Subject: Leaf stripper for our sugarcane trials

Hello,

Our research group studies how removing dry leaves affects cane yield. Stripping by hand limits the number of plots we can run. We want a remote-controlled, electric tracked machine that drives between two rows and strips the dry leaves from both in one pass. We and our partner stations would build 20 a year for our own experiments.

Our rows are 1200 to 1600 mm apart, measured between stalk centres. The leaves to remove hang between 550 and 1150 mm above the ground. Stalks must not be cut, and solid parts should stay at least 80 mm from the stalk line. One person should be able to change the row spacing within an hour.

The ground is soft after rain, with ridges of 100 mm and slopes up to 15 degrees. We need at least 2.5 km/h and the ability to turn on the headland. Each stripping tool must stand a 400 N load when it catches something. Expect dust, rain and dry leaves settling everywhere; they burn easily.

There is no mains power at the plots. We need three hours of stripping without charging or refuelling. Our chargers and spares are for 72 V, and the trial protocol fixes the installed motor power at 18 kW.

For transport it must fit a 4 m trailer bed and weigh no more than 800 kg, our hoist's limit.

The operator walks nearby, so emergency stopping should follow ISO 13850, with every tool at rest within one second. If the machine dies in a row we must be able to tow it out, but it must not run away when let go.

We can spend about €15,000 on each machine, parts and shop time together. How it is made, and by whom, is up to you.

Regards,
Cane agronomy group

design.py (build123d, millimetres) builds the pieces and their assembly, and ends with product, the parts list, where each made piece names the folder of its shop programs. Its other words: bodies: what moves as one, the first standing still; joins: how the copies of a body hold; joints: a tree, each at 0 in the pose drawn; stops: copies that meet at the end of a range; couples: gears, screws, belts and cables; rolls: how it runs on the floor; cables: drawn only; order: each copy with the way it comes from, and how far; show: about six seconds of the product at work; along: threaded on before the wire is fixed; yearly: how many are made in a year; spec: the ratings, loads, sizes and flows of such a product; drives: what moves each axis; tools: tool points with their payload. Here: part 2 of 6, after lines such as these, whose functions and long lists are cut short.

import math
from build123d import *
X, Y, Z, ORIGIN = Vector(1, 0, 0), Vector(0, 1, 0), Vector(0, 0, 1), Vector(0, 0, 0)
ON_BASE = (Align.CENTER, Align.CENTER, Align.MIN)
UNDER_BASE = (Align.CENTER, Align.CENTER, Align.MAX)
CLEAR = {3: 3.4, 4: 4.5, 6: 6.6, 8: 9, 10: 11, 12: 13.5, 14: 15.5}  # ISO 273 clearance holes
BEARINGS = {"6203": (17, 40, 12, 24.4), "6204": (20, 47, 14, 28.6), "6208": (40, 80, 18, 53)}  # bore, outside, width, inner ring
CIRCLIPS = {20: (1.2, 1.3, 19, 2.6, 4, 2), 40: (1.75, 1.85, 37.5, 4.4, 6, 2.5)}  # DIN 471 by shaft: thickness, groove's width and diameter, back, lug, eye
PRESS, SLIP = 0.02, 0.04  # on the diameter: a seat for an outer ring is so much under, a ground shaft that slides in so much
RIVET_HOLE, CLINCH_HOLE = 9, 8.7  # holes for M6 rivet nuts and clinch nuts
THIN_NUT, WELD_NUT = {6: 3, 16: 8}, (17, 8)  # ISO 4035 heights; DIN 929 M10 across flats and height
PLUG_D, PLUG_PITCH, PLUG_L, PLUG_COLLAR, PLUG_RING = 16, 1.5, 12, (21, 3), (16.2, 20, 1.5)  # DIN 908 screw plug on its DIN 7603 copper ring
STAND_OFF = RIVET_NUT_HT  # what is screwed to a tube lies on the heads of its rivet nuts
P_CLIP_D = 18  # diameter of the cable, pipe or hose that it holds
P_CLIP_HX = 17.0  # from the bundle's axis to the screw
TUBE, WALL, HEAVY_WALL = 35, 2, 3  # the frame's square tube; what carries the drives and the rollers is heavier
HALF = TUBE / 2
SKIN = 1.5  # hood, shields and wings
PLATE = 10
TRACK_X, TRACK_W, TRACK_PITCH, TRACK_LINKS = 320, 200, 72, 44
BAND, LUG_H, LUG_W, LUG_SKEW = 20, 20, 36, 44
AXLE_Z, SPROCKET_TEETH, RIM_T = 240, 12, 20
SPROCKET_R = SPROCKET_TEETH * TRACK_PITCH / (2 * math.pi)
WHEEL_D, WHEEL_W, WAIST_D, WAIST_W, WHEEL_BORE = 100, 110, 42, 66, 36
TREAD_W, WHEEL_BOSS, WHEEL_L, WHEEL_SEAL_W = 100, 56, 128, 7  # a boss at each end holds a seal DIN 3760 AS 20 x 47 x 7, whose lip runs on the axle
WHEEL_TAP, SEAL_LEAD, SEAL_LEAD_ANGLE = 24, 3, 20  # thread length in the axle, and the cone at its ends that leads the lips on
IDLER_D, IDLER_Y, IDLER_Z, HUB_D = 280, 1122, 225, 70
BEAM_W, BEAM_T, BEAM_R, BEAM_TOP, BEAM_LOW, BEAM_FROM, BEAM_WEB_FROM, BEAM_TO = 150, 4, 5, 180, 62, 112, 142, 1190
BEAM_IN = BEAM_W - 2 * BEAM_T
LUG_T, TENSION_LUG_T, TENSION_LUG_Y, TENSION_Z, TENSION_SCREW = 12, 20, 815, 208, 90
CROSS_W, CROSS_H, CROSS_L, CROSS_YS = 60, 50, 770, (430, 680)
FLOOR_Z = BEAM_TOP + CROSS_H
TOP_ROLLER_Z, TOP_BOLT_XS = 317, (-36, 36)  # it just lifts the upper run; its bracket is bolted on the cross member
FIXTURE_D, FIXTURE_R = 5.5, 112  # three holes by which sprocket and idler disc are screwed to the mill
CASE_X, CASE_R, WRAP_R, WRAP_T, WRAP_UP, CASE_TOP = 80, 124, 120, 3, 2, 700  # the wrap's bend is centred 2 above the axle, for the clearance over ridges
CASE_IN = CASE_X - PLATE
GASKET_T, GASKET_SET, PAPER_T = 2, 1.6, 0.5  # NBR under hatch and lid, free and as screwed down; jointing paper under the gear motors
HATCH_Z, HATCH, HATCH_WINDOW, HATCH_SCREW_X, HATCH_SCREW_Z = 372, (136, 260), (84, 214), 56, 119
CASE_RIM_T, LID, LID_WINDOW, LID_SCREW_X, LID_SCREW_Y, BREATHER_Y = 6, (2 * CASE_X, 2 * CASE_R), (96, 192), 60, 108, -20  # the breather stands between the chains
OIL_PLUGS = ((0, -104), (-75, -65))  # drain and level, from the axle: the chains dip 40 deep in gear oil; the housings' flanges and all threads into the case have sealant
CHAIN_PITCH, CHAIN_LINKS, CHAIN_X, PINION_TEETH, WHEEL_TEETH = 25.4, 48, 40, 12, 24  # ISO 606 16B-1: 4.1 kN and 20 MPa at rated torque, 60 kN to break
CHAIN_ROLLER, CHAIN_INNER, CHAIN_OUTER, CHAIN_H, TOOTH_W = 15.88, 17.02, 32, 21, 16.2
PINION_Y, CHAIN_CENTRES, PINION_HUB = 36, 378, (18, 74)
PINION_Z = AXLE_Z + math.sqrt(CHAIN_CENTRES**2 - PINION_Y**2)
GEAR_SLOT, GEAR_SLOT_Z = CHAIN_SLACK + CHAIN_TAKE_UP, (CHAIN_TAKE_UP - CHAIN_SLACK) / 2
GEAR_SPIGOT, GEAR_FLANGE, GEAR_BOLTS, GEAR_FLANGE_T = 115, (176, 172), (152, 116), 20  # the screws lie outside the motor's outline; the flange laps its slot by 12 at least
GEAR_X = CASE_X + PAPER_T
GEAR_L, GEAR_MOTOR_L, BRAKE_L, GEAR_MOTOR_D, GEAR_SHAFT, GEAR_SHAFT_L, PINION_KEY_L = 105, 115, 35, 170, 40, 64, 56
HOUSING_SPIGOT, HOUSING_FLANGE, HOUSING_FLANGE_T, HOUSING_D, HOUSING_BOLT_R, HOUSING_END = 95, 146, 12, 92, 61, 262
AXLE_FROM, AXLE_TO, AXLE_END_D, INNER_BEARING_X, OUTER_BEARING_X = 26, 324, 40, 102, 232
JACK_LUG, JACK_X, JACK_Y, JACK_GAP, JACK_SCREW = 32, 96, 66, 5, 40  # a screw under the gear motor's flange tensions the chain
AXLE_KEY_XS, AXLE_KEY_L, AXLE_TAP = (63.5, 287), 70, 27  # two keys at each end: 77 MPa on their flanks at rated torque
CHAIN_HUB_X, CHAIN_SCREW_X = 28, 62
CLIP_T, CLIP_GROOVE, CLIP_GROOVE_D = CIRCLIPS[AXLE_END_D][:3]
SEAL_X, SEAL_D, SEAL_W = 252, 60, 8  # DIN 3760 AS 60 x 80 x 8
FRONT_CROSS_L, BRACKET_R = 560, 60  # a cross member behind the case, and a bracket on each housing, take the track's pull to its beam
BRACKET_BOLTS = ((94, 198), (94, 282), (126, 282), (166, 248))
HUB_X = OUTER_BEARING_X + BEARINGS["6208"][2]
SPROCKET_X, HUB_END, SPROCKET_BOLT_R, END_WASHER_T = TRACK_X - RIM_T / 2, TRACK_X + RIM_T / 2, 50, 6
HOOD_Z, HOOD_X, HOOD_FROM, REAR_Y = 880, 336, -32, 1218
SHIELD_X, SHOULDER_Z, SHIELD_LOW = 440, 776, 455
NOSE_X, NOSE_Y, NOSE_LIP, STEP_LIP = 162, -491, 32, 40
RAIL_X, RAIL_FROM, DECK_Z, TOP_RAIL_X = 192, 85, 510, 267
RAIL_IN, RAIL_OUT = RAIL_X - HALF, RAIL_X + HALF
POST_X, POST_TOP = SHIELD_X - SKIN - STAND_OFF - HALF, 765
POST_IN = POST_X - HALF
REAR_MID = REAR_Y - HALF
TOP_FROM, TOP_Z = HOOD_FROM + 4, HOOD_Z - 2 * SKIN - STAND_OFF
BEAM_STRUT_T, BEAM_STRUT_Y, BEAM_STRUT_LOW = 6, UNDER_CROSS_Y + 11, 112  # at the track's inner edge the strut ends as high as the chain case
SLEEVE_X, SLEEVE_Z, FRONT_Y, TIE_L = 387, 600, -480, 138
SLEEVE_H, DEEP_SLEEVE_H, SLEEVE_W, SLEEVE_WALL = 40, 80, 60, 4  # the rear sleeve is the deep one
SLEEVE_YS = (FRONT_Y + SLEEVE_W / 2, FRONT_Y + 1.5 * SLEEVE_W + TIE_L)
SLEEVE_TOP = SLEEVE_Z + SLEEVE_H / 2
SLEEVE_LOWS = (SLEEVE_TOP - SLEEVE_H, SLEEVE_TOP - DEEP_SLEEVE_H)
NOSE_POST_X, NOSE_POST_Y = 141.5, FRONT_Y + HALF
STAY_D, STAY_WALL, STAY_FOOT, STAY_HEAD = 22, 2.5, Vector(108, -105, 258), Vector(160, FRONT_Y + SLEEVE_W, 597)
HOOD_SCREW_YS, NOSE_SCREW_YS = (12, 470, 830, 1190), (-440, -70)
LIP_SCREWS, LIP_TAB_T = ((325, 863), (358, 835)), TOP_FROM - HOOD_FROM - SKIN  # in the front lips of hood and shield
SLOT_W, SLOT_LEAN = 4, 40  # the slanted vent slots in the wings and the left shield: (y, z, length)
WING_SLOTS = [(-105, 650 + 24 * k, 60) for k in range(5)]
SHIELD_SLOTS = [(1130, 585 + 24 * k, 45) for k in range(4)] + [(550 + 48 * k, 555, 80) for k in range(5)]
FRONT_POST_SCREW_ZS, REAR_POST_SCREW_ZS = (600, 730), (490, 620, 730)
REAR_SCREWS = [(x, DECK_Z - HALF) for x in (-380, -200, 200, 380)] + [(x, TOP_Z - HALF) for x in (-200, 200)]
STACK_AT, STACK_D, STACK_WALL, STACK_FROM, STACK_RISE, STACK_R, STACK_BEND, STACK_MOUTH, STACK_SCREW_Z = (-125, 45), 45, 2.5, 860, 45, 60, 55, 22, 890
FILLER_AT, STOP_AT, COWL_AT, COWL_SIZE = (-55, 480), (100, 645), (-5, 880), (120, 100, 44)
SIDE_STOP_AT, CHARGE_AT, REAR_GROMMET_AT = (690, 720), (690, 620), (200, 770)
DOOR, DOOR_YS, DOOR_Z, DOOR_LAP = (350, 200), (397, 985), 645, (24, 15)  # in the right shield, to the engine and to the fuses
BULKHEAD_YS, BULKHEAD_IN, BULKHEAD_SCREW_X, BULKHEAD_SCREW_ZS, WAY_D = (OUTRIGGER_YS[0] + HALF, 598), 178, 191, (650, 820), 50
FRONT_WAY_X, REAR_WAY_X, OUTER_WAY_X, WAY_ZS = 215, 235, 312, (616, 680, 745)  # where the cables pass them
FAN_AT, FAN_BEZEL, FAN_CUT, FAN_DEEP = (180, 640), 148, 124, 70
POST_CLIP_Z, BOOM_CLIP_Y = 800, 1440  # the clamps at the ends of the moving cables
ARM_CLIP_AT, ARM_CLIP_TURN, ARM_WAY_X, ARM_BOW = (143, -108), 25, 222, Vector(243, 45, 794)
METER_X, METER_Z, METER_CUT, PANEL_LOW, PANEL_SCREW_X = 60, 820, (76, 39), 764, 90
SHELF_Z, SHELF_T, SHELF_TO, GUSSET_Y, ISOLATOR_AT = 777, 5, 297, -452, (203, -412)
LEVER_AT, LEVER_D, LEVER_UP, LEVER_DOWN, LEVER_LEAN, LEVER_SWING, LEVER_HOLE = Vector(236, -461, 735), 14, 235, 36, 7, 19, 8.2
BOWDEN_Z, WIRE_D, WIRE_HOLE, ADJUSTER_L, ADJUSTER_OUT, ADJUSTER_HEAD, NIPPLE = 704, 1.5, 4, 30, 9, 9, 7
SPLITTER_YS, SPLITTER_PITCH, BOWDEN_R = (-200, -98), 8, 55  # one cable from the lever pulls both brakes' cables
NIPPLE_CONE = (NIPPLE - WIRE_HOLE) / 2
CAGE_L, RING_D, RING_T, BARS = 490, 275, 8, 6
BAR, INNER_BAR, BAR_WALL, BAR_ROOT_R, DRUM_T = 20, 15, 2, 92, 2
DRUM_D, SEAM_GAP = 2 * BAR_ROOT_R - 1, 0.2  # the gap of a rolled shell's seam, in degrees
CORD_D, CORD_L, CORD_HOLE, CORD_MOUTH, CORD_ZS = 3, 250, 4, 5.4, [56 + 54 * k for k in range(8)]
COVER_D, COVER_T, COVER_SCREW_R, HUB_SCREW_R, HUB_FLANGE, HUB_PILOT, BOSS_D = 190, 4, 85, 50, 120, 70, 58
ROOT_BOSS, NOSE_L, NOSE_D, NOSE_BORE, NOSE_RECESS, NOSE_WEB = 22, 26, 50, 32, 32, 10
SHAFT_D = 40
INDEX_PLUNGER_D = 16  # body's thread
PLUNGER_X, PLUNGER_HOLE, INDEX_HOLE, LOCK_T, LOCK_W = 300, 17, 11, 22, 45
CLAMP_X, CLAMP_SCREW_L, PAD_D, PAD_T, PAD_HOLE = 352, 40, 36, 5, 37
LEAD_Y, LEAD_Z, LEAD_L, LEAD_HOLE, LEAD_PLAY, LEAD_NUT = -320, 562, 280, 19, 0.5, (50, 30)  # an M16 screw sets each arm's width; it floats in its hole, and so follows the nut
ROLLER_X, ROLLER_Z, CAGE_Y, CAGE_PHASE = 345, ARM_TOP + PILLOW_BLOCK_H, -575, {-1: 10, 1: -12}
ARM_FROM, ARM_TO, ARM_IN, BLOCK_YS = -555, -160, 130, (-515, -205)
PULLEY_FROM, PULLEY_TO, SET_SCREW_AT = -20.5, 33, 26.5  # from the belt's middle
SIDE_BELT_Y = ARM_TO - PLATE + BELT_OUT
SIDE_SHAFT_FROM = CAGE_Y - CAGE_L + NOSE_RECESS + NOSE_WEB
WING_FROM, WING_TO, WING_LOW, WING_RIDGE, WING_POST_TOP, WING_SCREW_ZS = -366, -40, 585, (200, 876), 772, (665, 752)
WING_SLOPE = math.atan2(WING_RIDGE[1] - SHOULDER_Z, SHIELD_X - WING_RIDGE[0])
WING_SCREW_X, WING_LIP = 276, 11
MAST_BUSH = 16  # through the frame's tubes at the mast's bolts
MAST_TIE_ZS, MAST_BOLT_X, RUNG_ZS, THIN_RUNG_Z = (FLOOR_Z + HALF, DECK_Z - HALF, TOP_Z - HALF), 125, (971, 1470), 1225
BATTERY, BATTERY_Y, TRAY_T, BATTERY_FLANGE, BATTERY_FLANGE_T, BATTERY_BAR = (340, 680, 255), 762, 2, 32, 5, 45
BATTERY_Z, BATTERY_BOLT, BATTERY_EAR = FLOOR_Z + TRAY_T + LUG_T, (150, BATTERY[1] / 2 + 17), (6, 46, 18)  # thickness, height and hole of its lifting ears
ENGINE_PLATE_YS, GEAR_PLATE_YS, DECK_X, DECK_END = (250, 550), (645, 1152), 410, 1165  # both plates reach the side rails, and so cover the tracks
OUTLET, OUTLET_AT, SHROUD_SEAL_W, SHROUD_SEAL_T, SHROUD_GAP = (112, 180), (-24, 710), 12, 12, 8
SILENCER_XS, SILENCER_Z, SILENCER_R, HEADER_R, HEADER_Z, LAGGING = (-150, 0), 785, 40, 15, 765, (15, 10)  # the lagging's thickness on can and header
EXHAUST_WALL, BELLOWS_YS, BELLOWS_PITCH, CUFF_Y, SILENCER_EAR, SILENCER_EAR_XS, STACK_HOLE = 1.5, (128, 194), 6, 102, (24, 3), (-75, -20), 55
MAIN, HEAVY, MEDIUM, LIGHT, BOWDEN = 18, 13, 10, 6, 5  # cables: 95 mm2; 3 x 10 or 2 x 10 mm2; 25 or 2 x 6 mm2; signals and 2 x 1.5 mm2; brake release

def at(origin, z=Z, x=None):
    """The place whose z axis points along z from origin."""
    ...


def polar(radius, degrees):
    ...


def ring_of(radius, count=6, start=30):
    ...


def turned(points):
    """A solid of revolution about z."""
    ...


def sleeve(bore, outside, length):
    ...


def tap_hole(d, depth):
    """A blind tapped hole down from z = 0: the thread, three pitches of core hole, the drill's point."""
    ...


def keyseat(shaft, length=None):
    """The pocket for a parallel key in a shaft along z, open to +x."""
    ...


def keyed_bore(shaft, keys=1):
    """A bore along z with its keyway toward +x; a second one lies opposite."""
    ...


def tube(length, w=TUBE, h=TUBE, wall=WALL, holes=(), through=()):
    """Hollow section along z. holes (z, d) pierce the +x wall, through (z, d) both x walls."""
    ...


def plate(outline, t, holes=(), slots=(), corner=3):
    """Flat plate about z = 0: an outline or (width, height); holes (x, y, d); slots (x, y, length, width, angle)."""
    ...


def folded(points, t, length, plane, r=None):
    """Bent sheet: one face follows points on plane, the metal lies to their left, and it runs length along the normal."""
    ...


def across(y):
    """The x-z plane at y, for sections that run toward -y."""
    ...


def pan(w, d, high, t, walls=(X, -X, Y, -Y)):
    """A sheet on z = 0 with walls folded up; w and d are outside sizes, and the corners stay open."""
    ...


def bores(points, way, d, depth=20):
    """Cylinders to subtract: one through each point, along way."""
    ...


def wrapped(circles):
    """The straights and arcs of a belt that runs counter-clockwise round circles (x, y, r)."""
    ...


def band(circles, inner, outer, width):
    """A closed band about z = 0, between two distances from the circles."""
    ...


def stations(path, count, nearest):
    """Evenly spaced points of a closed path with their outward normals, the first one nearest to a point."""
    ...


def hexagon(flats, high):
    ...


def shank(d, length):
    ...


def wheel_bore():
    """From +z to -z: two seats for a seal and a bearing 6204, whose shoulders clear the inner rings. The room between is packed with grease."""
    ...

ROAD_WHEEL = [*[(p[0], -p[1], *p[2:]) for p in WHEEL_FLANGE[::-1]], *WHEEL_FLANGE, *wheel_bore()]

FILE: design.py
IDLER_HUB = [(WHEEL_BOSS / 2, -WHEEL_L / 2, 1), (WHEEL_BOSS / 2, -RIM_T), (HUB_D / 2 + 4, -RIM_T, 1), (HUB_D / 2 + 4, -RIM_T / 2), (HUB_D / 2 - 0.1, -RIM_T / 2), (HUB_D / 2 - 0.1, RIM_T, 1),
             (WHEEL_BOSS / 2, RIM_T), (WHEEL_BOSS / 2, WHEEL_L / 2, 1), *wheel_bore()]


def make_road_wheel():
    return turned(ROAD_WHEEL)


def make_idler_hub():
    return turned(IDLER_HUB)


def make_idler_disc():
    with BuildPart() as disc:
        with BuildSketch():
            Circle(IDLER_D / 2)
            Circle(HUB_D / 2, mode=Mode.SUBTRACT)
            with PolarLocations(86, 6):
                Circle(37, mode=Mode.SUBTRACT)
            with Locations(*ring_of(FIXTURE_R, 3)):
                Circle(FIXTURE_D / 2, mode=Mode.SUBTRACT)
        extrude(amount=RIM_T / 2, both=True)
    return disc.part


WHEEL_AXLE_D = BEARINGS["6204"][0]
WHEEL_AXLE_R, WHEEL_GROOVE_R = (WHEEL_AXLE_D - SLIP) / 2, CIRCLIPS[WHEEL_AXLE_D][2] / 2
WHEEL_GROOVE = (WHEEL_W / 2, WHEEL_W / 2 + CIRCLIPS[WHEEL_AXLE_D][1])  # a circlip outside each bearing, in the grease behind the seal, holds the wheel sideways
WHEEL_AXLE_END = [(WHEEL_AXLE_R, WHEEL_GROOVE[0]), *[(WHEEL_GROOVE_R, z) for z in WHEEL_GROOVE], (WHEEL_AXLE_R, WHEEL_GROOVE[1]), (WHEEL_AXLE_R, BEAM_IN / 2 - SEAL_LEAD),
                  (WHEEL_AXLE_R - SEAL_LEAD * math.tan(math.radians(SEAL_LEAD_ANGLE)), BEAM_IN / 2), (0, BEAM_IN / 2)]
WHEEL_AXLE = [(r, -z) for r, z in WHEEL_AXLE_END[::-1]] + WHEEL_AXLE_END


def make_wheel_axle():
    """Hardened, ground and hard-chromed: it is the seals' land."""
    with BuildPart() as axle:
        add(turned(WHEEL_AXLE))
        with Locations(*[at(Z * (side * BEAM_IN / 2), Z * side) for side in (-1, 1)]):
            add(tap_hole(12, WHEEL_TAP), mode=Mode.SUBTRACT)
    return axle.part


def make_sprocket():
    root = SPROCKET_R - BAND / 2
    with BuildPart() as sprocket:
        with BuildSketch():
            Circle(root)
            with PolarLocations(0, SPROCKET_TEETH):
                Polygon((root - 6, -17), (root + 19, -7), (root + 19, 7), (root - 6, 17), align=None)
            with PolarLocations(90, 6):
                Circle(22, mode=Mode.SUBTRACT)
            with Locations(*ring_of(FIXTURE_R, 3)):
                Circle(FIXTURE_D / 2, mode=Mode.SUBTRACT)
            Circle(HUB_D / 2, mode=Mode.SUBTRACT)
        extrude(amount=RIM_T)
        add(bores(ring_of(SPROCKET_BOLT_R), Z, CLEAR[12], 60), mode=Mode.SUBTRACT)
    return sprocket.part


# The pieces of the final drive have z = 0 at the middle of the machine.
SPROCKET_HUB = [(SEAL_D / 2 - 4, HUB_X), (SEAL_D / 2, HUB_X + 2), (SEAL_D / 2, HOUSING_END + 2), (38, HOUSING_END + 2, 1), (38, SPROCKET_X - 15), (65, SPROCKET_X - 15, 1), (65, SPROCKET_X, 1),
                (HUB_D / 2 - 0.02, SPROCKET_X), (HUB_D / 2 - 0.02, HUB_END, 1), (AXLE_END_D / 2, HUB_END, 0.8), (AXLE_END_D / 2, HUB_X, 0.8)]
INNER_SEAT_END, HOUSING_SEAT_R = INNER_BEARING_X + BEARINGS["6208"][2], (BEARINGS["6208"][1] - PRESS) / 2
AXLE_HOUSING = [(HOUSING_SPIGOT / 2 - 0.02, CASE_X - 6, 1), (HOUSING_SPIGOT / 2 - 0.02, CASE_X), (HOUSING_FLANGE / 2, CASE_X, 1), (HOUSING_FLANGE / 2, CASE_X + HOUSING_FLANGE_T, 1),
                (HOUSING_D / 2, CASE_X + HOUSING_FLANGE_T), (HOUSING_D / 2, HOUSING_END, 1), (HOUSING_SEAT_R, HOUSING_END, 1), (HOUSING_SEAT_R, OUTER_BEARING_X), (36, OUTER_BEARING_X),
                (36, INNER_SEAT_END), (HOUSING_SEAT_R, INNER_SEAT_END), (HOUSING_SEAT_R, CASE_X - 6, 1)]
END_R, SEAT_R = AXLE_END_D / 2 - 0.01, 20.005  # g6 in the hubs, k6 in the bearings
CLIP_X = INNER_BEARING_X - CLIP_GROOVE
DRIVE_AXLE = [(0, AXLE_FROM), (END_R, AXLE_FROM, 2), (END_R, CLIP_X), (CLIP_GROOVE_D / 2, CLIP_X), (CLIP_GROOVE_D / 2, INNER_BEARING_X), (SEAT_R, INNER_BEARING_X), (SEAT_R, INNER_SEAT_END),
              (25, INNER_SEAT_END, 0.5), (25, OUTER_BEARING_X, 0.5), (SEAT_R, OUTER_BEARING_X), (SEAT_R, HUB_X - 0.5), (END_R, HUB_X - 0.5), (END_R, AXLE_TO, 1), (0, AXLE_TO)]


def make_sprocket_hub():
    with BuildPart() as hub:
        add(turned(SPROCKET_HUB))
        with Locations((0, 0, SPROCKET_X)):
            add(keyed_bore(AXLE_END_D, 2), mode=Mode.SUBTRACT)
        add(bores([(x, y, SPROCKET_X) for x, y in ring_of(SPROCKET_BOLT_R)], Z, 12, 40), mode=Mode.SUBTRACT)
    return hub.part


def make_axle_housing():
    with BuildPart() as housing:
        add(turned(AXLE_HOUSING))
        add(bores([(x, y, CASE_X) for x, y in ring_of(HOUSING_BOLT_R)], Z, CLEAR[10], 40), mode=Mode.SUBTRACT)
    return housing.part


def make_drive_axle():
    with BuildPart() as axle:
        add(turned(DRIVE_AXLE))
        with Locations(*[(0, 0, x) for x in AXLE_KEY_XS]):
            with PolarLocations(0, 2):
                add(keyseat(AXLE_END_D, AXLE_KEY_L), mode=Mode.SUBTRACT)
        with Locations((0, 0, AXLE_TO)):
            add(tap_hole(12, AXLE_TAP), mode=Mode.SUBTRACT)
    return axle.part


def make_end_washer():
    return sleeve(CLEAR[12], 52, END_WASHER_T)


def chain_radius(teeth):
    return CHAIN_PITCH / 2 / math.sin(math.pi / teeth)


CHAIN_CIRCLES = [(0, AXLE_Z, chain_radius(WHEEL_TEETH)), (PINION_Y, PINION_Z, chain_radius(PINION_TEETH))]
CHAIN_ROLLERS = [point for point, _ in stations(wrapped(CHAIN_CIRCLES), CHAIN_LINKS, (0, 0))]


def make_chain():
    plates = (CHAIN_OUTER - CHAIN_INNER) / 2
    with BuildPart() as chain:
        with Locations(*[(0, 0, side * (CHAIN_INNER + plates) / 2) for side in (-1, 1)]):
            add(band(CHAIN_CIRCLES, -CHAIN_H / 2, CHAIN_H / 2, plates))
        with Locations(*CHAIN_ROLLERS):
            Cylinder(CHAIN_ROLLER / 2, CHAIN_INNER + plates)
    return chain.part


def chain_teeth(teeth, play):
    """A 16B tooth ring with a gap at +x, and so much play round each roller."""
    radius = chain_radius(teeth)
    with BuildPart() as ring:
        with BuildSketch():
            Circle(radius + 6)
            with PolarLocations(radius, teeth):
                Circle(CHAIN_ROLLER / 2 + play, mode=Mode.SUBTRACT)
                Polygon((-4, -7.6), (10, -15), (10, 15), (-4, 7.6), align=None, mode=Mode.SUBTRACT)
        extrude(amount=TOOTH_W / 2, both=True)
    return ring.part


def chain_phase(circle):
    """The way (in y and z) from a chain sprocket's axis to a roller that lies on it."""
    centre = Vector(circle[:2])
    outward = centre - Vector(PINION_Y / 2, (AXLE_Z + PINION_Z) / 2)
    way = (max(CHAIN_ROLLERS, key=outward.dot) - centre).normalized()
    return Vector(0, way.X, way.Y)


def make_chain_wheel():
    end = INNER_BEARING_X - CLIP_T
    with BuildPart() as wheel:
        add(turned([(0, CHAIN_HUB_X), (35, CHAIN_HUB_X, 1), (35, end, 1), (0, end)]))
        with Locations((0, 0, CHAIN_X)):
            add(chain_teeth(WHEEL_TEETH, 0.3))
        add(keyed_bore(AXLE_END_D, 2), mode=Mode.SUBTRACT)
        with Locations((0, 0, end)):  # the axle's lead-in
            Cone(AXLE_END_D / 2, AXLE_END_D / 2 + 1.5, 1.5, align=UNDER_BASE, mode=Mode.SUBTRACT)
        add(bores([(-30, 0, CHAIN_SCREW_X)], X, 8), mode=Mode.SUBTRACT)
    return wheel.part


def make_chain_pinion():
    start, end = PINION_HUB
    with BuildPart() as pinion:
        add(turned([(0, start), (34, start, 1), (34, end, 1), (0, end)]))
        with Locations((0, 0, CHAIN_X)):
            add(chain_teeth(PINION_TEETH, 0.6))
        add(keyed_bore(GEAR_SHAFT), mode=Mode.SUBTRACT)
        add(bores([(0, 27, CHAIN_SCREW_X)], Y, 8), mode=Mode.SUBTRACT)
    return pinion.part


GEAR_PLUG_Z, BRAKE_PLUG_Z = GEAR_L + 30, GEAR_L + GEAR_MOTOR_L + 17
GEAR_PLUGS = {"phases": ((105, -14, GEAR_PLUG_Z), 26), "hall": ((105, 18, GEAR_PLUG_Z), 11), "brake": ((75, 0, BRAKE_PLUG_Z), 14)}
BRAKE_RELEASE = (-98, 0, BRAKE_PLUG_Z - 16)  # where the Bowden cable seats


def make_gear_motor():
    """Bought: planetary gear, brushless motor and brake along z from the flange; the sockets face +x."""
    motor_end, bore = GEAR_L + GEAR_MOTOR_L, GEAR_SHAFT / 2 + 0.1
    with BuildPart() as unit:
        add(turned([(bore, -5), (GEAR_SPIGOT / 2, -5, 1), (GEAR_SPIGOT / 2, GEAR_L), (GEAR_MOTOR_D / 2, GEAR_L, 5),
                    *[p for z in range(GEAR_L + 50, motor_end - 10, 12) for p in ((GEAR_MOTOR_D / 2, z), (78, z), (78, z + 6), (GEAR_MOTOR_D / 2, z + 6))],
                    (GEAR_MOTOR_D / 2, motor_end, 4), (60, motor_end), (60, motor_end + BRAKE_L, 4), (0, motor_end + BRAKE_L), (0, 60), (bore, 60)]))
        with BuildSketch():
            RectangleRounded(*GEAR_FLANGE, 8)
            Circle(30, mode=Mode.SUBTRACT)
            with GridLocations(*GEAR_BOLTS, 2, 2):
                SlotOverall(CLEAR[10] + GEAR_SLOT, CLEAR[10], rotation=90, mode=Mode.SUBTRACT)
        extrude(amount=GEAR_FLANGE_T)
        for point, d in GEAR_PLUGS.values():
            add(sockets([point], X, d, 28))
        with Locations((-55, 0, BRAKE_PLUG_Z)):  # the hand release
            Box(50, 14, 12, align=(Align.MAX, Align.CENTER, Align.CENTER))
        add(sockets([BRAKE_RELEASE], -Z, 9, 10))
    return unit.part


def make_gear_motor_shaft():
    with BuildPart() as shaft:
        add(turned([(0, -GEAR_SHAFT_L), (GEAR_SHAFT / 2, -GEAR_SHAFT_L, 1), (GEAR_SHAFT / 2, 59.9), (0, 59.9)]))
        with Locations((0, 0, sum(PINION_HUB) / 2 - GEAR_X)):
            add(keyseat(GEAR_SHAFT, PINION_KEY_L))
    return shaft.part


def make_case_side():
    """x is the machine's y, and the origin is on the axle."""
    top, pinion = CASE_TOP - AXLE_Z, (PINION_Y, PINION_Z - AXLE_Z + GEAR_SLOT_Z)
    with BuildPart() as side:
        with BuildSketch():
            Circle(CASE_R)
            Rectangle(2 * CASE_R, top, align=(Align.CENTER, Align.MIN))
            Rectangle(CASE_R, AXLE_Z - BEAM_TOP, align=(Align.MIN, Align.MAX))  # the front cross member is welded here
            with Locations((0, WRAP_UP - WRAP_R)):  # cut flat, level with the wrap's lowest line
                Rectangle(2 * CASE_R, CASE_R, align=(Align.CENTER, Align.MAX), mode=Mode.SUBTRACT)
            Circle(HOUSING_SPIGOT / 2, mode=Mode.SUBTRACT)
            with Locations(*OIL_PLUGS):
                Circle(PLUG_D / 2, mode=Mode.SUBTRACT)
            with Locations(*ring_of(HOUSING_BOLT_R, start=0)):
                Circle(5, mode=Mode.SUBTRACT)
            with Locations(pinion):
                SlotOverall(GEAR_SPIGOT + 0.4 + GEAR_SLOT, GEAR_SPIGOT + 0.4, rotation=90, mode=Mode.SUBTRACT)
                with GridLocations(*GEAR_BOLTS, 2, 2):
                    Circle(5, mode=Mode.SUBTRACT)
        extrude(amount=PLATE / 2, both=True)
    return side.part


def make_gear_gasket():
    """It stays on the case when the motor is slid."""
    holes = [(x * GEAR_BOLTS[0] / 2, y * GEAR_BOLTS[1] / 2, CLEAR[10]) for x in (-1, 1) for y in (-1, 1)]
    return plate((GEAR_FLANGE[0], GEAR_FLANGE[1] - GEAR_SLOT), PAPER_T, holes, [(0, 0, GEAR_SPIGOT + 1 + GEAR_SLOT, GEAR_SPIGOT + 1, 90)], 8)


def cover_screws(x, y):
    """Ten screws round a cover: four along each long side, and one in the middle of each end."""
    return [(side * x, y * k / 3) for side in (-1, 1) for k in (-3, -1, 1, 3)] + [(0, y), (0, -y)]


HATCH_SCREWS = cover_screws(HATCH_SCREW_X, HATCH_SCREW_Z)
LID_SCREWS = cover_screws(LID_SCREW_X, LID_SCREW_Y)[:-1] + [(P_CLIP_HX, -LID_SCREW_Y)]  # the last holds the splitter's clip too


def make_case_wrap():
    top, hatch = CASE_TOP - AXLE_Z - WRAP_UP, HATCH_Z - AXLE_Z
    with BuildPart() as wrap:
        with BuildSketch(Plane.YZ):
            with Locations((0, WRAP_UP)):
                Circle(WRAP_R)
                Circle(WRAP_R - WRAP_T, mode=Mode.SUBTRACT)
                Rectangle(3 * WRAP_R, top, align=(Align.CENTER, Align.MIN), mode=Mode.SUBTRACT)
                with GridLocations(2 * WRAP_R - WRAP_T, 1, 2, 1):
                    Rectangle(WRAP_T, top, align=(Align.CENTER, Align.MIN))
        extrude(amount=CASE_IN, both=True)
        with BuildSketch(across(0)):  # the chain wheels go in, and the chains are closed, through this window
            with Locations((0, hatch)):
                RectangleRounded(*HATCH_WINDOW, 10)
            with Locations(*[(x, hatch + z) for x, z in HATCH_SCREWS]):
                Circle(CLINCH_HOLE / 2)
        extrude(amount=WRAP_R, mode=Mode.SUBTRACT)
    return wrap.part


def make_jack_lug():
    return plate((JACK_LUG, JACK_LUG), LUG_T, holes=[(JACK_X - CASE_X - JACK_LUG / 2, 0, 10)], corner=0)


def make_axle_cheek():
    """It stands on the front cross member, against the lower rail. x and y are the machine's y and z."""
    front, back = HOUSING_FLANGE / 2 + 4, CASE_R + CROSS_W
    outline = [(front, BEAM_TOP), (CASE_R, BEAM_TOP), (CASE_R, FLOOR_Z), (back, FLOOR_Z), (back, FLOOR_Z + TUBE), (142, 300), (front, 300)]
    return plate(outline, LUG_T, holes=[(y, z, 12) for y, z in BRACKET_BOLTS], corner=0)


def make_axle_bracket():
    """It is pushed forward against the housing before its bolts are tightened. x and y are the machine's y and z."""
    low, top, back, gap = AXLE_Z - BRACKET_R, AXLE_Z + BRACKET_R, CASE_R + CROSS_W, 2
    with BuildPart() as bracket:
        with BuildSketch():
            Polygon((0, low), (CASE_R - gap, low), (CASE_R - gap, FLOOR_Z + gap), (back, FLOOR_Z + gap), (back, FLOOR_Z + TUBE), (142, top), (0, top), align=None)
            with Locations((0, AXLE_Z)):
                Circle(BRACKET_R)
                Circle(HOUSING_D / 2 + 0.3, mode=Mode.SUBTRACT)
            with Locations(*BRACKET_BOLTS):
                Circle(CLEAR[12] / 2 + 0.5, mode=Mode.SUBTRACT)
        extrude(amount=PLATE / 2, both=True)
    return bracket.part


def make_case_hatch():
    return plate(HATCH, WRAP_T, holes=[(x, z, CLEAR[6]) for x, z in HATCH_SCREWS], corner=6)


def window_frame(size, window, t, screws=(), d=CLEAR[6], corner=6):
    """A flat ring about z = 0."""
    with BuildPart() as ring:
        add(plate(size, t, [(x, y, d) for x, y in screws], corner=corner))
        with BuildSketch():
            RectangleRounded(*window, 10)
        extrude(amount=t, both=True, mode=Mode.SUBTRACT)
    return ring.part


def make_hatch_gasket():
    return window_frame(HATCH, HATCH_WINDOW, GASKET_T, HATCH_SCREWS)


def make_case_rim():
    """Welded all round on the case, it gives the lid a flat seat."""
    return window_frame(LID, LID_WINDOW, CASE_RIM_T, LID_SCREWS, 6, 3)


def make_lid_gasket():
    return window_frame(LID, LID_WINDOW, GASKET_T, LID_SCREWS)


def make_case_lid():
    return plate(LID, WRAP_T, holes=[(x, y, CLEAR[6]) for x, y in LID_SCREWS] + [(0, BREATHER_Y, CLEAR[10])], corner=6)


def make_breather():
    """Bought. The air passes a filter and leaves under the cap."""
    with BuildPart() as breather:
        add(hexagon(14, 5))
        add(shank(10, WELD_NUT[1]))
        add(turned([(0, 5), (5, 5), (5, 10), (7, 10), (7, 7), (8, 7), (8, 15, 1.5), (0, 15)]))
        add(bores([ORIGIN], Z, 4, 19), mode=Mode.SUBTRACT)
        add(bores([Z * 8], X, 2, 12), mode=Mode.SUBTRACT)
    return breather.part


# ================================================================ Frame
def make_cross_member():
    """Both are drilled alike; the front one carries the top rollers."""
    return tube(CROSS_L, CROSS_H, CROSS_W, HEAVY_WALL, holes=[(CROSS_L / 2 + side * TRACK_X + x, CLEAR[10]) for side in (-1, 1) for x in TOP_BOLT_XS])


def make_front_cross():
    return tube(FRONT_CROSS_L, CROSS_W, CROSS_H, HEAVY_WALL)


def make_lower_rail():
    return tube(REAR_Y - RAIL_FROM)


def make_case_stub():
    return tube(RAIL_IN - CASE_X, wall=HEAVY_WALL)


def mast_bolt_holes(half):
    return [(half + side * MAST_BOLT_X, MAST_BUSH) for side in (-1, 1)]


MAST_BUSH_PROFILE = [(MAST_BUSH / 2, 0, 1.5), (MAST_BUSH / 2, TUBE, 1.5), (CLEAR[10] / 2, TUBE), (CLEAR[10] / 2, 0)]


def make_mast_bush():
    """It is welded in its chamfers, and the seams are dressed flush."""
    return turned(MAST_BUSH_PROFILE)


def rear_screw_holes(half, level):
    return [(half + x, RIVET_HOLE) for x, z in REAR_SCREWS if z == level]


def make_lower_cross():
    return tube(2 * RAIL_IN, through=mast_bolt_holes(RAIL_IN))


def make_under_cross():
    return tube(2 * RAIL_OUT)


def make_beam_strut():
    """It props the frame's tail, which carries the mast, on the track beam's inner leg. x and y are the machine's x and z."""
    under, leg, flat = FLOOR_Z - TUBE, TRACK_X - BEAM_W / 2, BEAM_TOP - BEAM_R - BEAM_T
    return plate([(RAIL_IN - 35, under), (RAIL_IN - 35, under - 10), (leg - 12, BEAM_STRUT_LOW), (leg, BEAM_STRUT_LOW), (leg, flat), (RAIL_OUT + 15, under)], BEAM_STRUT_T, corner=0)


def make_lower_post():
    return tube(DECK_Z - FLOOR_Z - 2 * TUBE)


def make_inner_rail():
    return tube(REAR_Y - 2 * TUBE, holes=[(y - TUBE, RIVET_HOLE) for y in ENGINE_PLATE_YS + GEAR_PLATE_YS])


def make_side_rail():
    return tube(REAR_Y - 2 * TUBE)


def make_deck_cross():
    return tube(POST_IN - CASE_X)


def make_rear_cross():
    return tube(2 * POST_IN, holes=rear_screw_holes(POST_IN, DECK_Z - HALF), through=mast_bolt_holes(POST_IN))


def make_outrigger():
    return tube(POST_IN - RAIL_OUT)

def make_front_post():
    return tube(POST_TOP - SHIELD_LOW, holes=[(z - SHIELD_LOW, RIVET_HOLE) for z in FRONT_POST_SCREW_ZS])


def make_rear_post():
    return tube(POST_TOP - SHIELD_LOW, holes=[(z - SHIELD_LOW, RIVET_HOLE) for z in REAR_POST_SCREW_ZS])


def make_top_post():
    return tube(TOP_Z - TUBE - DECK_Z)


def make_clip_post():
    return tube(TOP_Z - TUBE - DECK_Z, holes=[(POST_CLIP_Z - P_CLIP_HX - DECK_Z, RIVET_HOLE)])


def make_top_rail():
    return tube(REAR_Y - TOP_FROM, holes=[(y - TOP_FROM, RIVET_HOLE) for y in HOOD_SCREW_YS])


TOP_IN, NOSE_IN, NOSE_RAIL_Z = TOP_RAIL_X - HALF, NOSE_POST_X - HALF, HOOD_Z - SKIN - STAND_OFF - HALF


def make_top_front_cross():
    return tube(2 * TOP_IN, holes=[(TOP_IN + x, RIVET_HOLE) for x in SILENCER_EAR_XS])


def make_lip_tab():
    """It caps the top rail, and takes the screws of the hood's and the shield's front lips. x and y are the machine's x and z."""
    low, top, (outer, z) = TOP_Z - TUBE, TOP_Z - 1, LIP_SCREWS[1]
    outline = [(TOP_IN, low), (HOOD_X - 10, low), (outer - 4, z - 17), (outer + 15, z - 2), (HOOD_X - 4, top), (TOP_IN, top)]
    return plate(outline, LIP_TAB_T, holes=[(x, z, CLINCH_HOLE) for x, z in LIP_SCREWS], corner=2)


def make_top_rear_cross():
    return tube(2 * TOP_IN, holes=rear_screw_holes(TOP_IN, TOP_Z - HALF), through=mast_bolt_holes(TOP_IN))


def make_nose_rail():
    return tube(TOP_FROM - FRONT_Y, holes=[(y - FRONT_Y, RIVET_HOLE) for y in NOSE_SCREW_YS])


def make_nose_post():
    return tube(NOSE_RAIL_Z - HALF - SLEEVE_TOP, wall=HEAVY_WALL)


def make_lever_post():
    """The right nose post. The brake wire passes through it, and its adjuster sits in a rivet nut."""
    return tube(NOSE_RAIL_Z - HALF - SLEEVE_TOP, wall=HEAVY_WALL, through=[(BOWDEN_Z - SLEEVE_TOP, RIVET_HOLE)])


def make_nose_cross():
    return tube(2 * NOSE_IN, holes=[(NOSE_IN + side * PANEL_SCREW_X, RIVET_HOLE) for side in (-1, 1)])


def width_sleeve(high, holes):
    return tube(2 * SLEEVE_X, high, SLEEVE_W, SLEEVE_WALL, holes=[(SLEEVE_X + side * x, d) for side in (-1, 1) for x, d in holes])


def make_front_sleeve():
    return width_sleeve(SLEEVE_H, [(CLAMP_X, PAD_HOLE)])


def make_rear_sleeve():
    return width_sleeve(DEEP_SLEEVE_H, [(CLAMP_X, PAD_HOLE), (PLUNGER_X, PLUNGER_HOLE)])


def make_tie():
    return tube(TIE_L, wall=HEAVY_WALL)


STAY_L = (STAY_HEAD - STAY_FOOT).length
STAY_MITRE = (STAY_HEAD - STAY_FOOT).get_angle(-Y)


def make_stay():
    with BuildPart() as stay:
        with Locations((0, 0, -STAY_D)):
            add(sleeve(STAY_D - 2 * STAY_WALL, STAY_D, STAY_L + 2 * STAY_D))
        cut = Vector(0, 0, 1).rotate(Axis.Y, STAY_MITRE)
        split(bisect_by=Plane(ORIGIN, z_dir=cut), keep=Keep.TOP)
        split(bisect_by=Plane(Z * STAY_L, z_dir=cut), keep=Keep.BOTTOM)
    return stay.part


def make_stay_lug():
    return plate([(0, -45), (52, -25), (52, 25), (0, 45)], PLATE, corner=0)


def sleeve_block(threads):
    """Under a sleeve, with its outer end on x = 0: upright threads (x, d), and one in the end for the sleeves' tie."""
    with BuildPart() as block:
        Box(SLEEVE_X - min(x for x, _ in threads) + 22, LOCK_W, LOCK_T, align=(Align.MAX, Align.CENTER, Align.CENTER))
        for x, d in threads:
            add(bores([(x - SLEEVE_X, 0, 0)], Z, d, 40), mode=Mode.SUBTRACT)
        with Locations(at(ORIGIN, X)):
            add(tap_hole(10, 18), mode=Mode.SUBTRACT)
    return block.part


def make_lock_block():
    """It holds the index plunger (M16 x 1.5) and the rear clamp screw."""
    return sleeve_block([(PLUNGER_X, INDEX_PLUNGER_D), (CLAMP_X, 12)])


def make_clamp_block():
    return sleeve_block([(CLAMP_X, 12)])


def make_clamp_pad():
    """It lies in a hole in the sleeve's floor, and spreads the screw's force to the slide's side walls."""
    with BuildPart() as pad:
        Cylinder(PAD_D / 2, PAD_T, align=ON_BASE)
    return pad.part


TIE_SCREWS = [(y, low - LOCK_T / 2) for y, low in zip(SLEEVE_YS, SLEEVE_LOWS)]


def make_sleeve_tie():
    """It is screwed on once the arm is in, and takes the width screw's thrust. x and y are the machine's y and z."""
    (high, low), front, back, notch = SLEEVE_LOWS, SLEEVE_YS[0] - 15, SLEEVE_YS[1] + 15, SLEEVE_YS[1] - SLEEVE_W / 2
    outline = [(front, high - 32), (LEAD_Y - 50, high - 36), (LEAD_Y + 10, low - 26), (back, low - 26), (back, low + 3), (notch, low + 3), (notch, high + 3), (front, high + 3)]
    return plate(outline, PLATE, [(y, z, CLEAR[10]) for y, z in TIE_SCREWS] + [(LEAD_Y, LEAD_Z, LEAD_HOLE)])


def make_battery_tray():
    """A rim and ribs under the battery, which the cross members carry."""
    windows = [(x, y, length, 130, 90) for x in (-80, 80) for y, length in ((-207, 230), (104, 300))]
    return plate((BATTERY[0] + 4, BATTERY[1] + 2 * BATTERY_FLANGE + 10), TRAY_T, slots=windows)


BATTERY_BAR_Y = BATTERY[1] / 2 + BATTERY_FLANGE + 2 - BATTERY_BAR / 2


def make_battery_bar():
    return plate((2 * RAIL_IN, BATTERY_BAR), LUG_T, holes=[(side * BATTERY_BOLT[0], BATTERY_BOLT[1] - BATTERY_BAR_Y, 10) for side in (-1, 1)],
                 slots=[(side * 66, 0, 116, 21, 0) for side in (-1, 1)], corner=0)


def lever_edge(lean, side):
    """Where the lever's flank meets the shelf, at the end of the slot on that side."""
    rises = (SHELF_Z - LEVER_AT.Z, SHELF_Z + SHELF_T - LEVER_AT.Z)
    return side * max(side * (LEVER_AT.X + rise * math.tan(math.radians(lean))) + LEVER_D / 2 / math.cos(math.radians(lean)) for rise in rises)


SHELF_FROM = NOSE_POST_X + HALF
ISOLATOR_SCREWS = [(ISOLATOR_AT[0] + x, ISOLATOR_AT[1]) for x in (-20, 20)]


def make_lever_shelf():
    start, end = lever_edge(LEVER_LEAN - LEVER_SWING, -1), lever_edge(LEVER_LEAN, 1)
    with BuildPart() as shelf:
        add(plate([(SHELF_FROM, FRONT_Y), (SHELF_TO, FRONT_Y), (SHELF_TO, -430), (245, -384), (SHELF_FROM, -384)], SHELF_T,
                  holes=[(x, y, CLEAR[6]) for x, y in ISOLATOR_SCREWS], slots=[(ISOLATOR_AT[0], ISOLATOR_AT[1] + 20, 60, 20, 90)]))
        with Locations(((start + end) / 2, LEVER_AT.Y)):  # the slot's ends stop the lever
            Box(end - start, LEVER_D + 1, 20, mode=Mode.SUBTRACT)
    return shelf.part


def make_lever_gusset():
    return plate([(SHELF_FROM, 692), (218, 692), (SHELF_TO - 8, SHELF_Z - 22), (SHELF_TO - 8, SHELF_Z), (SHELF_FROM, SHELF_Z)], SHELF_T, holes=[(LEVER_AT.X, LEVER_AT.Z, LEVER_HOLE)], corner=0)


def make_cable_splitter():
    """Bought. Along z: the seat of the lever's sheath, and at the far end those of the two brakes."""
    length, seat = SPLITTER_YS[1] - SPLITTER_YS[0], BOWDEN + 0.4
    with BuildPart() as splitter:
        add(turned([(0, 0), (P_CLIP_D / 2, 0, 1), (P_CLIP_D / 2, length, 1), (0, length)]))
        add(bores([ORIGIN, *[(side * SPLITTER_PITCH / 2, 0, length) for side in (-1, 1)]], Z, seat, 12), mode=Mode.SUBTRACT)
    return splitter.part


def make_cable_adjuster():
    """Bought: a hollow M6 screw, in whose hexagon head the Bowden cable's sheath seats."""
    with BuildPart() as adjuster:
        add(hexagon(8, ADJUSTER_HEAD))
        add(shank(6, ADJUSTER_L))
        Cylinder(1.25, 2 * ADJUSTER_L + 2, mode=Mode.SUBTRACT)
        with Locations((0, 0, 3)):
            Cylinder(BOWDEN / 2 + 0.2, ADJUSTER_HEAD, align=ON_BASE, mode=Mode.SUBTRACT)
    return adjuster.part


def make_cable_nipple():
    """Bought. Its cone seats in the lever, whose surface lies at z = 0."""
    return turned([(WIRE_D / 2, -NIPPLE_CONE), (WIRE_HOLE / 2, -NIPPLE_CONE), (NIPPLE / 2, 0), (NIPPLE / 2, NIPPLE - NIPPLE_CONE, 1), (WIRE_D / 2, NIPPLE - NIPPLE_CONE)])


BRAKE_LEVER = [(0, -LEVER_DOWN), (LEVER_D / 2, -LEVER_DOWN, 1), (LEVER_D / 2, LEVER_UP, 1), (0, LEVER_UP)]


def make_brake_lever():
    with BuildPart() as lever:
        add(turned(BRAKE_LEVER))
        add(bores([ORIGIN], Y, LEVER_HOLE), mode=Mode.SUBTRACT)
        add(bores([(0, 0, BOWDEN_Z - LEVER_AT.Z)], X, WIRE_HOLE), mode=Mode.SUBTRACT)  # for the brake wire
        with Locations(at((LEVER_D / 2, 0, BOWDEN_Z - LEVER_AT.Z), -X)):  # the seat for its nipple
            Cone(NIPPLE / 2, WIRE_HOLE / 2, NIPPLE_CONE, align=ON_BASE, mode=Mode.SUBTRACT)
    return lever.part


# ================================================================ Hood and shields
def make_hood():
    """The top lies on z = 0."""
    start = HOOD_FROM + 2 * SKIN
    with BuildPart() as hood:
        with BuildSketch():
            Polygon((-HOOD_X, start), (HOOD_X, start), (HOOD_X, REAR_Y), (-HOOD_X, REAR_Y), align=None)
            for places, d in (([(side * TOP_RAIL_X, y) for side in (-1, 1) for y in HOOD_SCREW_YS], CLEAR[6]), ([STACK_AT], STACK_HOLE), ([FILLER_AT], 64), ([STOP_AT], 22.3)):
                with Locations(*places):
                    Circle(d / 2, mode=Mode.SUBTRACT)
            with Locations(COWL_AT):  # air for the controllers, under the cowl
                with GridLocations(1, 18, 1, 4):
                    SlotOverall(96, 10, mode=Mode.SUBTRACT)
        extrude(amount=-SKIN)
        for x in (-HOOD_X, NOSE_X + 2):  # the lips beside the nose
            add(folded([(start + 5, 0), (HOOD_FROM, 0), (HOOD_FROM, -STEP_LIP)], SKIN, HOOD_X - NOSE_X - 2, Plane.YZ.offset(x)))
        add(bores([(side * LIP_SCREWS[0][0], HOOD_FROM, LIP_SCREWS[0][1] - HOOD_Z) for side in (-1, 1)], Y, CLEAR[6], 4 * SKIN), mode=Mode.SUBTRACT)
    return hood.part


NOSE_TO = HOOD_FROM + 2 * SKIN - 0.5
NOSE_MID = (NOSE_Y + NOSE_TO) / 2


def make_nose_hood():
    """It lies on its back, the front lip toward +y."""
    with BuildPart() as nose:
        add(pan(2 * NOSE_X, NOSE_TO - NOSE_Y, NOSE_LIP, SKIN, (X, -X, Y)))
        add(bores([(side * NOSE_POST_X, NOSE_MID - y) for side in (-1, 1) for y in NOSE_SCREW_YS], Z, CLEAR[6]), mode=Mode.SUBTRACT)
    return nose.part


def make_air_cowl():
    """It is welded all round, so that rain runs past it. The air leaves by two slots high in its back"""
    with BuildPart() as cowl:
        add(pan(*COWL_SIZE, SKIN))
        with BuildSketch(across(-COWL_SIZE[1] / 2)):
            with Locations((0, 14), (0, 25)):
                SlotOverall(96, 7)
        extrude(amount=-SKIN, mode=Mode.SUBTRACT)
    return cowl.part


def bulkhead_edge(inner):
    """The right half of a bulkhead, from x = inner at its foot round to its top: it follows the shield, and is notched for the top rail."""
    edge, top, under = SHIELD_X - SKIN - 1, TOP_Z - 1, TOP_Z - TUBE
    notch = [(TOP_RAIL_X + HALF + 0.5, top), (TOP_RAIL_X + HALF + 0.5, under), (TOP_IN - 0.5, under), (TOP_IN - 0.5, top)]
    return [(inner, DECK_Z), (edge, DECK_Z), (edge, SHOULDER_Z - 1), (HOOD_X - 1, top), *notch, (inner, top)]


FRONT_WAYS = [(FRONT_WAY_X, WAY_ZS[2])] + [(side * x, z) for side in (-1, 1) for x, z in ((FRONT_WAY_X, WAY_ZS[0]), (ARM_WAY_X, POST_CLIP_Z))]
REAR_WAYS = [(REAR_WAY_X, z) for z in WAY_ZS] + [(OUTER_WAY_X, WAY_ZS[2])]


def make_front_bulkhead():
    """x and y are the machine's x and z. The engine's cooling air and its header leave by the window; the air blows the leaves off chain case and silencer."""
    right = bulkhead_edge(0)[1:-1]
    with BuildPart() as bulkhead:
        add(plate(right + [(-x, z) for x, z in right[::-1]], SKIN, holes=[(x, z, WAY_D) for x, z in FRONT_WAYS], corner=0))
        with BuildSketch():
            with Locations(OUTLET_AT):
                RectangleRounded(*OUTLET, 10)
        extrude(amount=SKIN, both=True, mode=Mode.SUBTRACT)
    return bulkhead.part


def make_side_bulkhead():
    return plate(bulkhead_edge(BULKHEAD_IN), SKIN, holes=[(x, z, WAY_D) for x, z in REAR_WAYS] + [(BULKHEAD_SCREW_X, z, CLINCH_HOLE) for z in BULKHEAD_SCREW_ZS], corner=0)


def make_middle_bulkhead():
    """It is taken out to lift the battery."""
    half, low, top = BULKHEAD_SCREW_X + 12, DECK_Z + 1, TOP_Z - 1
    return plate([(-half, low), (half, low), (half, top), (-half, top)], SKIN, holes=[(side * BULKHEAD_SCREW_X, z, CLEAR[6]) for side in (-1, 1) for z in BULKHEAD_SCREW_ZS])


DOOR_SCREWS = [(y * (DOOR[0] + DOOR_LAP[0]) / 2, z * 70) for y in (-1, 1) for z in (-1, 1)]


def door(slots=()):
    return plate([size + 2 * lap for size, lap in zip(DOOR, DOOR_LAP)], SKIN, [(y, z, CLEAR[6]) for y, z in DOOR_SCREWS], slots, 10)


def make_engine_door():
    """The engine draws its air through the slots: 350 cm2, at 3 m/s."""
    return door([(y, z, 100, 8, 0) for y in (-110, 0, 110) for z in range(-84, 85, 12)])


def make_fuse_door():
    return door()


def vent_slots(slots):
    with BuildPart() as vents:
        with BuildSketch(Plane.YZ.offset(SHIELD_X)):
            for y, z, length in slots:
                with Locations((y, z)):
                    SlotOverall(length, SLOT_W, rotation=SLOT_LEAN)
        extrude(amount=-SKIN)
    return vents.part


def shield(openings=(), doors=()):
    """The right-hand shape: top flange, sloping shoulder with a front lip, and side."""
    ridge, shoulder = Vector(HOOD_X, 0, HOOD_Z - SKIN), Vector(SHIELD_X, 0, SHOULDER_Z)
    down = (shoulder - ridge).normalized()
    with BuildPart() as lip:
        section = Plane(shoulder - down * 10, x_dir=-Y, z_dir=-down)
        add(folded([(-HOOD_FROM, -34), (-HOOD_FROM, 0), (-TOP_FROM - 5, 0)], SKIN, (shoulder - ridge).length - 20, section))
        split(bisect_by=Plane.YZ.offset(HOOD_X + 2), keep=Keep.TOP)
        add(bores([(LIP_SCREWS[1][0], HOOD_FROM, LIP_SCREWS[1][1])], Y, CLEAR[6], 4 * SKIN), mode=Mode.SUBTRACT)
    with BuildPart() as part:
        add(folded([(SHIELD_X, SHIELD_LOW), (SHIELD_X, SHOULDER_Z), (HOOD_X, ridge.Z), (TOP_IN, ridge.Z)], SKIN, REAR_Y - TOP_FROM, across(REAR_Y)))
        add(lip.part)
        with BuildSketch(Plane.YZ.offset(SHIELD_X)):
            Polygon((TOP_FROM, SHIELD_LOW), (215, SHIELD_LOW), (TOP_FROM, WING_LOW), align=None)
            with Locations(*[(HALF, z) for z in FRONT_POST_SCREW_ZS], *[(REAR_MID, z) for z in REAR_POST_SCREW_ZS]):
                Circle(CLEAR[6] / 2)
            for place, d in openings:
                with Locations(place):
                    Circle(d / 2)
            for y in doors:
                with Locations((y, DOOR_Z)):
                    RectangleRounded(*DOOR, 15)
                    with Locations(*DOOR_SCREWS):
                        Circle(CLINCH_HOLE / 2)
        extrude(amount=-SKIN, mode=Mode.SUBTRACT)
        add(bores([(TOP_RAIL_X, y, TOP_Z) for y in HOOD_SCREW_YS], Z, CLEAR[6]), mode=Mode.SUBTRACT)
    return part.part


def make_right_shield():
    return shield([(SIDE_STOP_AT, 22.3), (CHARGE_AT, 30.5)], DOOR_YS)


def make_left_shield():
    with BuildPart() as part:
        add(shield())
        add(vent_slots(SHIELD_SLOTS), mode=Mode.SUBTRACT)
        mirror(about=Plane.YZ, mode=Mode.REPLACE)
    return part.part


def under_wing(x):
    """The height of the wing's underside."""
    return SHOULDER_Z + (SHIELD_X - x) * math.tan(WING_SLOPE) - SKIN / math.cos(WING_SLOPE)


WING_NORMAL = Vector(math.sin(WING_SLOPE), 0, math.cos(WING_SLOPE))
WING_TOP_SCREW = Vector(WING_SCREW_X, ARM_TO - PLATE / 2, under_wing(WING_SCREW_X))


def make_right_wing():
    ridge, shoulder = Vector(WING_RIDGE[0], 0, WING_RIDGE[1]), Vector(SHIELD_X, 0, SHOULDER_Z)
    down = (shoulder - ridge).normalized()
    with BuildPart() as wing:
        add(folded([(SHIELD_X, WING_LOW), (SHIELD_X, SHOULDER_Z), WING_RIDGE, (NOSE_X + 3, WING_RIDGE[1])], SKIN, WING_TO - WING_FROM, across(WING_TO)))
        add(folded([(2 * SKIN - WING_FROM, -WING_LIP), (2 * SKIN - WING_FROM, 0), (-WING_FROM - 5, 0)], SKIN, (shoulder - ridge).length - 12, Plane(shoulder - down * 6, x_dir=-Y, z_dir=-down)))
        add(bores([(SHIELD_X, WING_FROM + HALF, z) for z in WING_SCREW_ZS], X, CLEAR[6]), mode=Mode.SUBTRACT)
        add(bores([WING_TOP_SCREW], WING_NORMAL, CLEAR[6]), mode=Mode.SUBTRACT)
        add(vent_slots(WING_SLOTS), mode=Mode.SUBTRACT)
    return wing.part


def make_left_wing():
    with BuildPart() as part:
        add(make_right_wing())
        mirror(about=Plane.YZ, mode=Mode.REPLACE)
    return part.part


def make_rear_panel():
    # Notches above and below clear the mast's ties; the fan blows in on the right, and the slots let the warm air out on the left
    low, edge, notch = DECK_Z - TUBE, SHIELD_X - SKIN, MAST_BOLT_X + 28
    right = [(notch, DECK_Z + 5), (notch, low), (edge, low), (edge, SHOULDER_Z), (HOOD_X, TOP_Z), (notch, TOP_Z), (notch, TOP_Z - TUBE - 5)]
    with BuildPart() as panel:
        add(plate(right + [(-x, z) for x, z in right[::-1]], SKIN, holes=[(x, z, CLEAR[6]) for x, z in REAR_SCREWS] + [(*REAR_GROMMET_AT, WAY_D)],
                  slots=[(-270, z, 170, 8, 0) for z in range(560, 750, 16)]))
        with Locations(FAN_AT):
            Box(FAN_CUT, FAN_CUT, 2 * SKIN, mode=Mode.SUBTRACT)
    return panel.part


def make_meter_panel():
    """Its back lies on y = 0."""
    with BuildPart() as panel:
        add(folded([(-SKIN, TOP_Z - 2), (-SKIN, PANEL_LOW), (18, PANEL_LOW)], SKIN, 2 * NOSE_IN - 1, Plane.YZ.offset(0.5 - NOSE_IN)))
        with Locations(*[(side * METER_X, 0, METER_Z) for side in (-1, 1)]):
            Box(METER_CUT[0], 10, METER_CUT[1], mode=Mode.SUBTRACT)
        add(bores([(side * PANEL_SCREW_X, 0, NOSE_RAIL_Z) for side in (-1, 1)], Y, CLEAR[6]), mode=Mode.SUBTRACT)
    return panel.part


STACK_END = Vector(STACK_R, 0, STACK_RISE) + Vector(-STACK_R, 0, STACK_MOUTH - 5).rotate(Axis.Y, STACK_BEND)  # just inside the mouth


def stack_tube(inner, outer, start=0):
    """Between two radii, from a height to the mouth. It rises along z and turns toward +x."""
    with BuildPart() as pipe:
        with BuildLine(Plane.XZ) as path:
            rise = Line((0, start), (0, STACK_RISE))
            elbow = JernArc(rise @ 1, rise % 1, STACK_R, -STACK_BEND)
            Line(elbow @ 1, elbow @ 1 + (elbow % 1) * STACK_MOUTH)
        with BuildSketch(Plane.XY.offset(start)):
            Circle(outer)
            Circle(inner, mode=Mode.SUBTRACT)
        sweep(path=path.wire())
        add(bores([(0, -STACK_D / 2, STACK_SCREW_Z - STACK_FROM)], Y, CLEAR[6], 30), mode=Mode.SUBTRACT)
    return pipe.part


def make_exhaust_pipe():
    return stack_tube(STACK_D / 2 - STACK_WALL, STACK_D / 2)


def make_pipe_jacket():
    """Lagging like the silencer's. It covers the hood's hole, and the screw's head closes its own."""
    return stack_tube(STACK_D / 2 + 0.1, STACK_D / 2 + LAGGING[1], HOOD_Z + 0.5 - STACK_FROM)


# ================================================================ Rollers
def make_end_ring():
    with BuildPart() as ring:
        with BuildSketch(mode=Mode.PRIVATE) as slot:
            Circle(128)
            Circle(105, mode=Mode.SUBTRACT)
            Polygon((0, 0), polar(200, 11), polar(200, 49), align=None, mode=Mode.INTERSECT)
            fillet(slot.vertices(), 6)
        with BuildSketch():
            Circle(RING_D / 2)
            Circle(HUB_FLANGE / 2, mode=Mode.SUBTRACT)  # bored in line with its mate after welding; it centres the hub
            with PolarLocations(0, BARS):
                add(slot.sketch, mode=Mode.SUBTRACT)
            with PolarLocations(BAR_ROOT_R + (INNER_BAR + BAR) / 2, BARS):
                Rectangle(INNER_BAR + BAR + 0.3, BAR + 0.3, mode=Mode.SUBTRACT)
            with Locations(*ring_of(COVER_SCREW_R)):
                Circle(3, mode=Mode.SUBTRACT)
        extrude(amount=RING_T)
    return ring.part


def make_cord_bar():
    with BuildPart() as bar:
        add(tube(CAGE_L, BAR, BAR, BAR_WALL, through=[(z, CORD_HOLE) for z in CORD_ZS]))
        with Locations(*[at((BAR / 2, 0, z), -X) for z in CORD_ZS]):  # countersunk where the cord bends
            Cone(CORD_MOUTH / 2, CORD_HOLE / 2, (CORD_MOUTH - CORD_HOLE) / 2, align=ON_BASE, mode=Mode.SUBTRACT)
    return bar.part


def make_inner_bar():
    return tube(CAGE_L, BAR, INNER_BAR, BAR_WALL)


def rolled(outside, t, length):
    """A rolled shell along z; its seam lies at +x."""
    with BuildPart() as shell:
        with BuildSketch(Plane.XZ.rotated((0, 0, SEAM_GAP / 2))):
            with Locations((outside / 2, 0)):
                Rectangle(t, length, align=(Align.MAX, Align.MIN))
        revolve(axis=Axis.Z, revolution_arc=360 - SEAM_GAP)
    return shell.part


def make_drum():
    return rolled(DRUM_D, DRUM_T, CAGE_L - 2 * RING_T)


def make_cage_cover():
    with BuildPart() as cover:
        add(sleeve(HUB_PILOT + 0.3, COVER_D, COVER_T))
        add(bores(ring_of(COVER_SCREW_R) + ring_of(HUB_SCREW_R), Z, CLEAR[6]), mode=Mode.SUBTRACT)
    return cover.part


# Both hubs have the face that meets the cover on z = 0, and the outside toward +z.
HUB_FLANGE_R = HUB_FLANGE / 2 - 0.05  # its play in the end ring lets the two hubs line up on the shaft
ROOT_HUB = [(28, -35, 1), (28, -10), (HUB_FLANGE_R, -10, 1), (HUB_FLANGE_R, 0, 1), (HUB_PILOT / 2, 0), (HUB_PILOT / 2, COVER_T + 2, 1),
            (BOSS_D / 2, COVER_T + 2), (BOSS_D / 2, ROOT_BOSS, 1), (SHAFT_D / 2, ROOT_BOSS, 1), (SHAFT_D / 2, -35, 1)]
NOSE_SEAT = -NOSE_RECESS - NOSE_WEB
NOSE_HUB = [(26, -75, 1), (26, -10), (HUB_FLANGE_R, -10, 1), (HUB_FLANGE_R, 0, 1), (HUB_PILOT / 2, 0), (HUB_PILOT / 2, COVER_T + 2, 1), (NOSE_D / 2, COVER_T + 2), (NOSE_D / 2, NOSE_L, 2),
            (NOSE_BORE / 2, NOSE_L, 1), (NOSE_BORE / 2, -NOSE_RECESS), (CLEAR[12] / 2, -NOSE_RECESS), (CLEAR[12] / 2, NOSE_SEAT), (SHAFT_D / 2, NOSE_SEAT), (SHAFT_D / 2, -75, 1)]


def make_root_hub():
    with BuildPart() as hub:
        add(turned(ROOT_HUB))
        add(keyed_bore(SHAFT_D), mode=Mode.SUBTRACT)
        add(bores(ring_of(HUB_SCREW_R), Z, 6, 30), mode=Mode.SUBTRACT)
    return hub.part


def make_nose_hub():
    with BuildPart() as hub:
        add(turned(NOSE_HUB))
        add(bores(ring_of(HUB_SCREW_R), Z, 6, 30), mode=Mode.SUBTRACT)
    return hub.part


PULLEY_KEY = (PULLEY_FROM + PULLEY_TO) / 2
SIDE_SHAFT_L = SIDE_BELT_Y + PULLEY_TO + 2 - SIDE_SHAFT_FROM
SIDE_SHAFT_KEYS = (CAGE_Y - 6 - SIDE_SHAFT_FROM, SIDE_BELT_Y + PULLEY_KEY - SIDE_SHAFT_FROM)
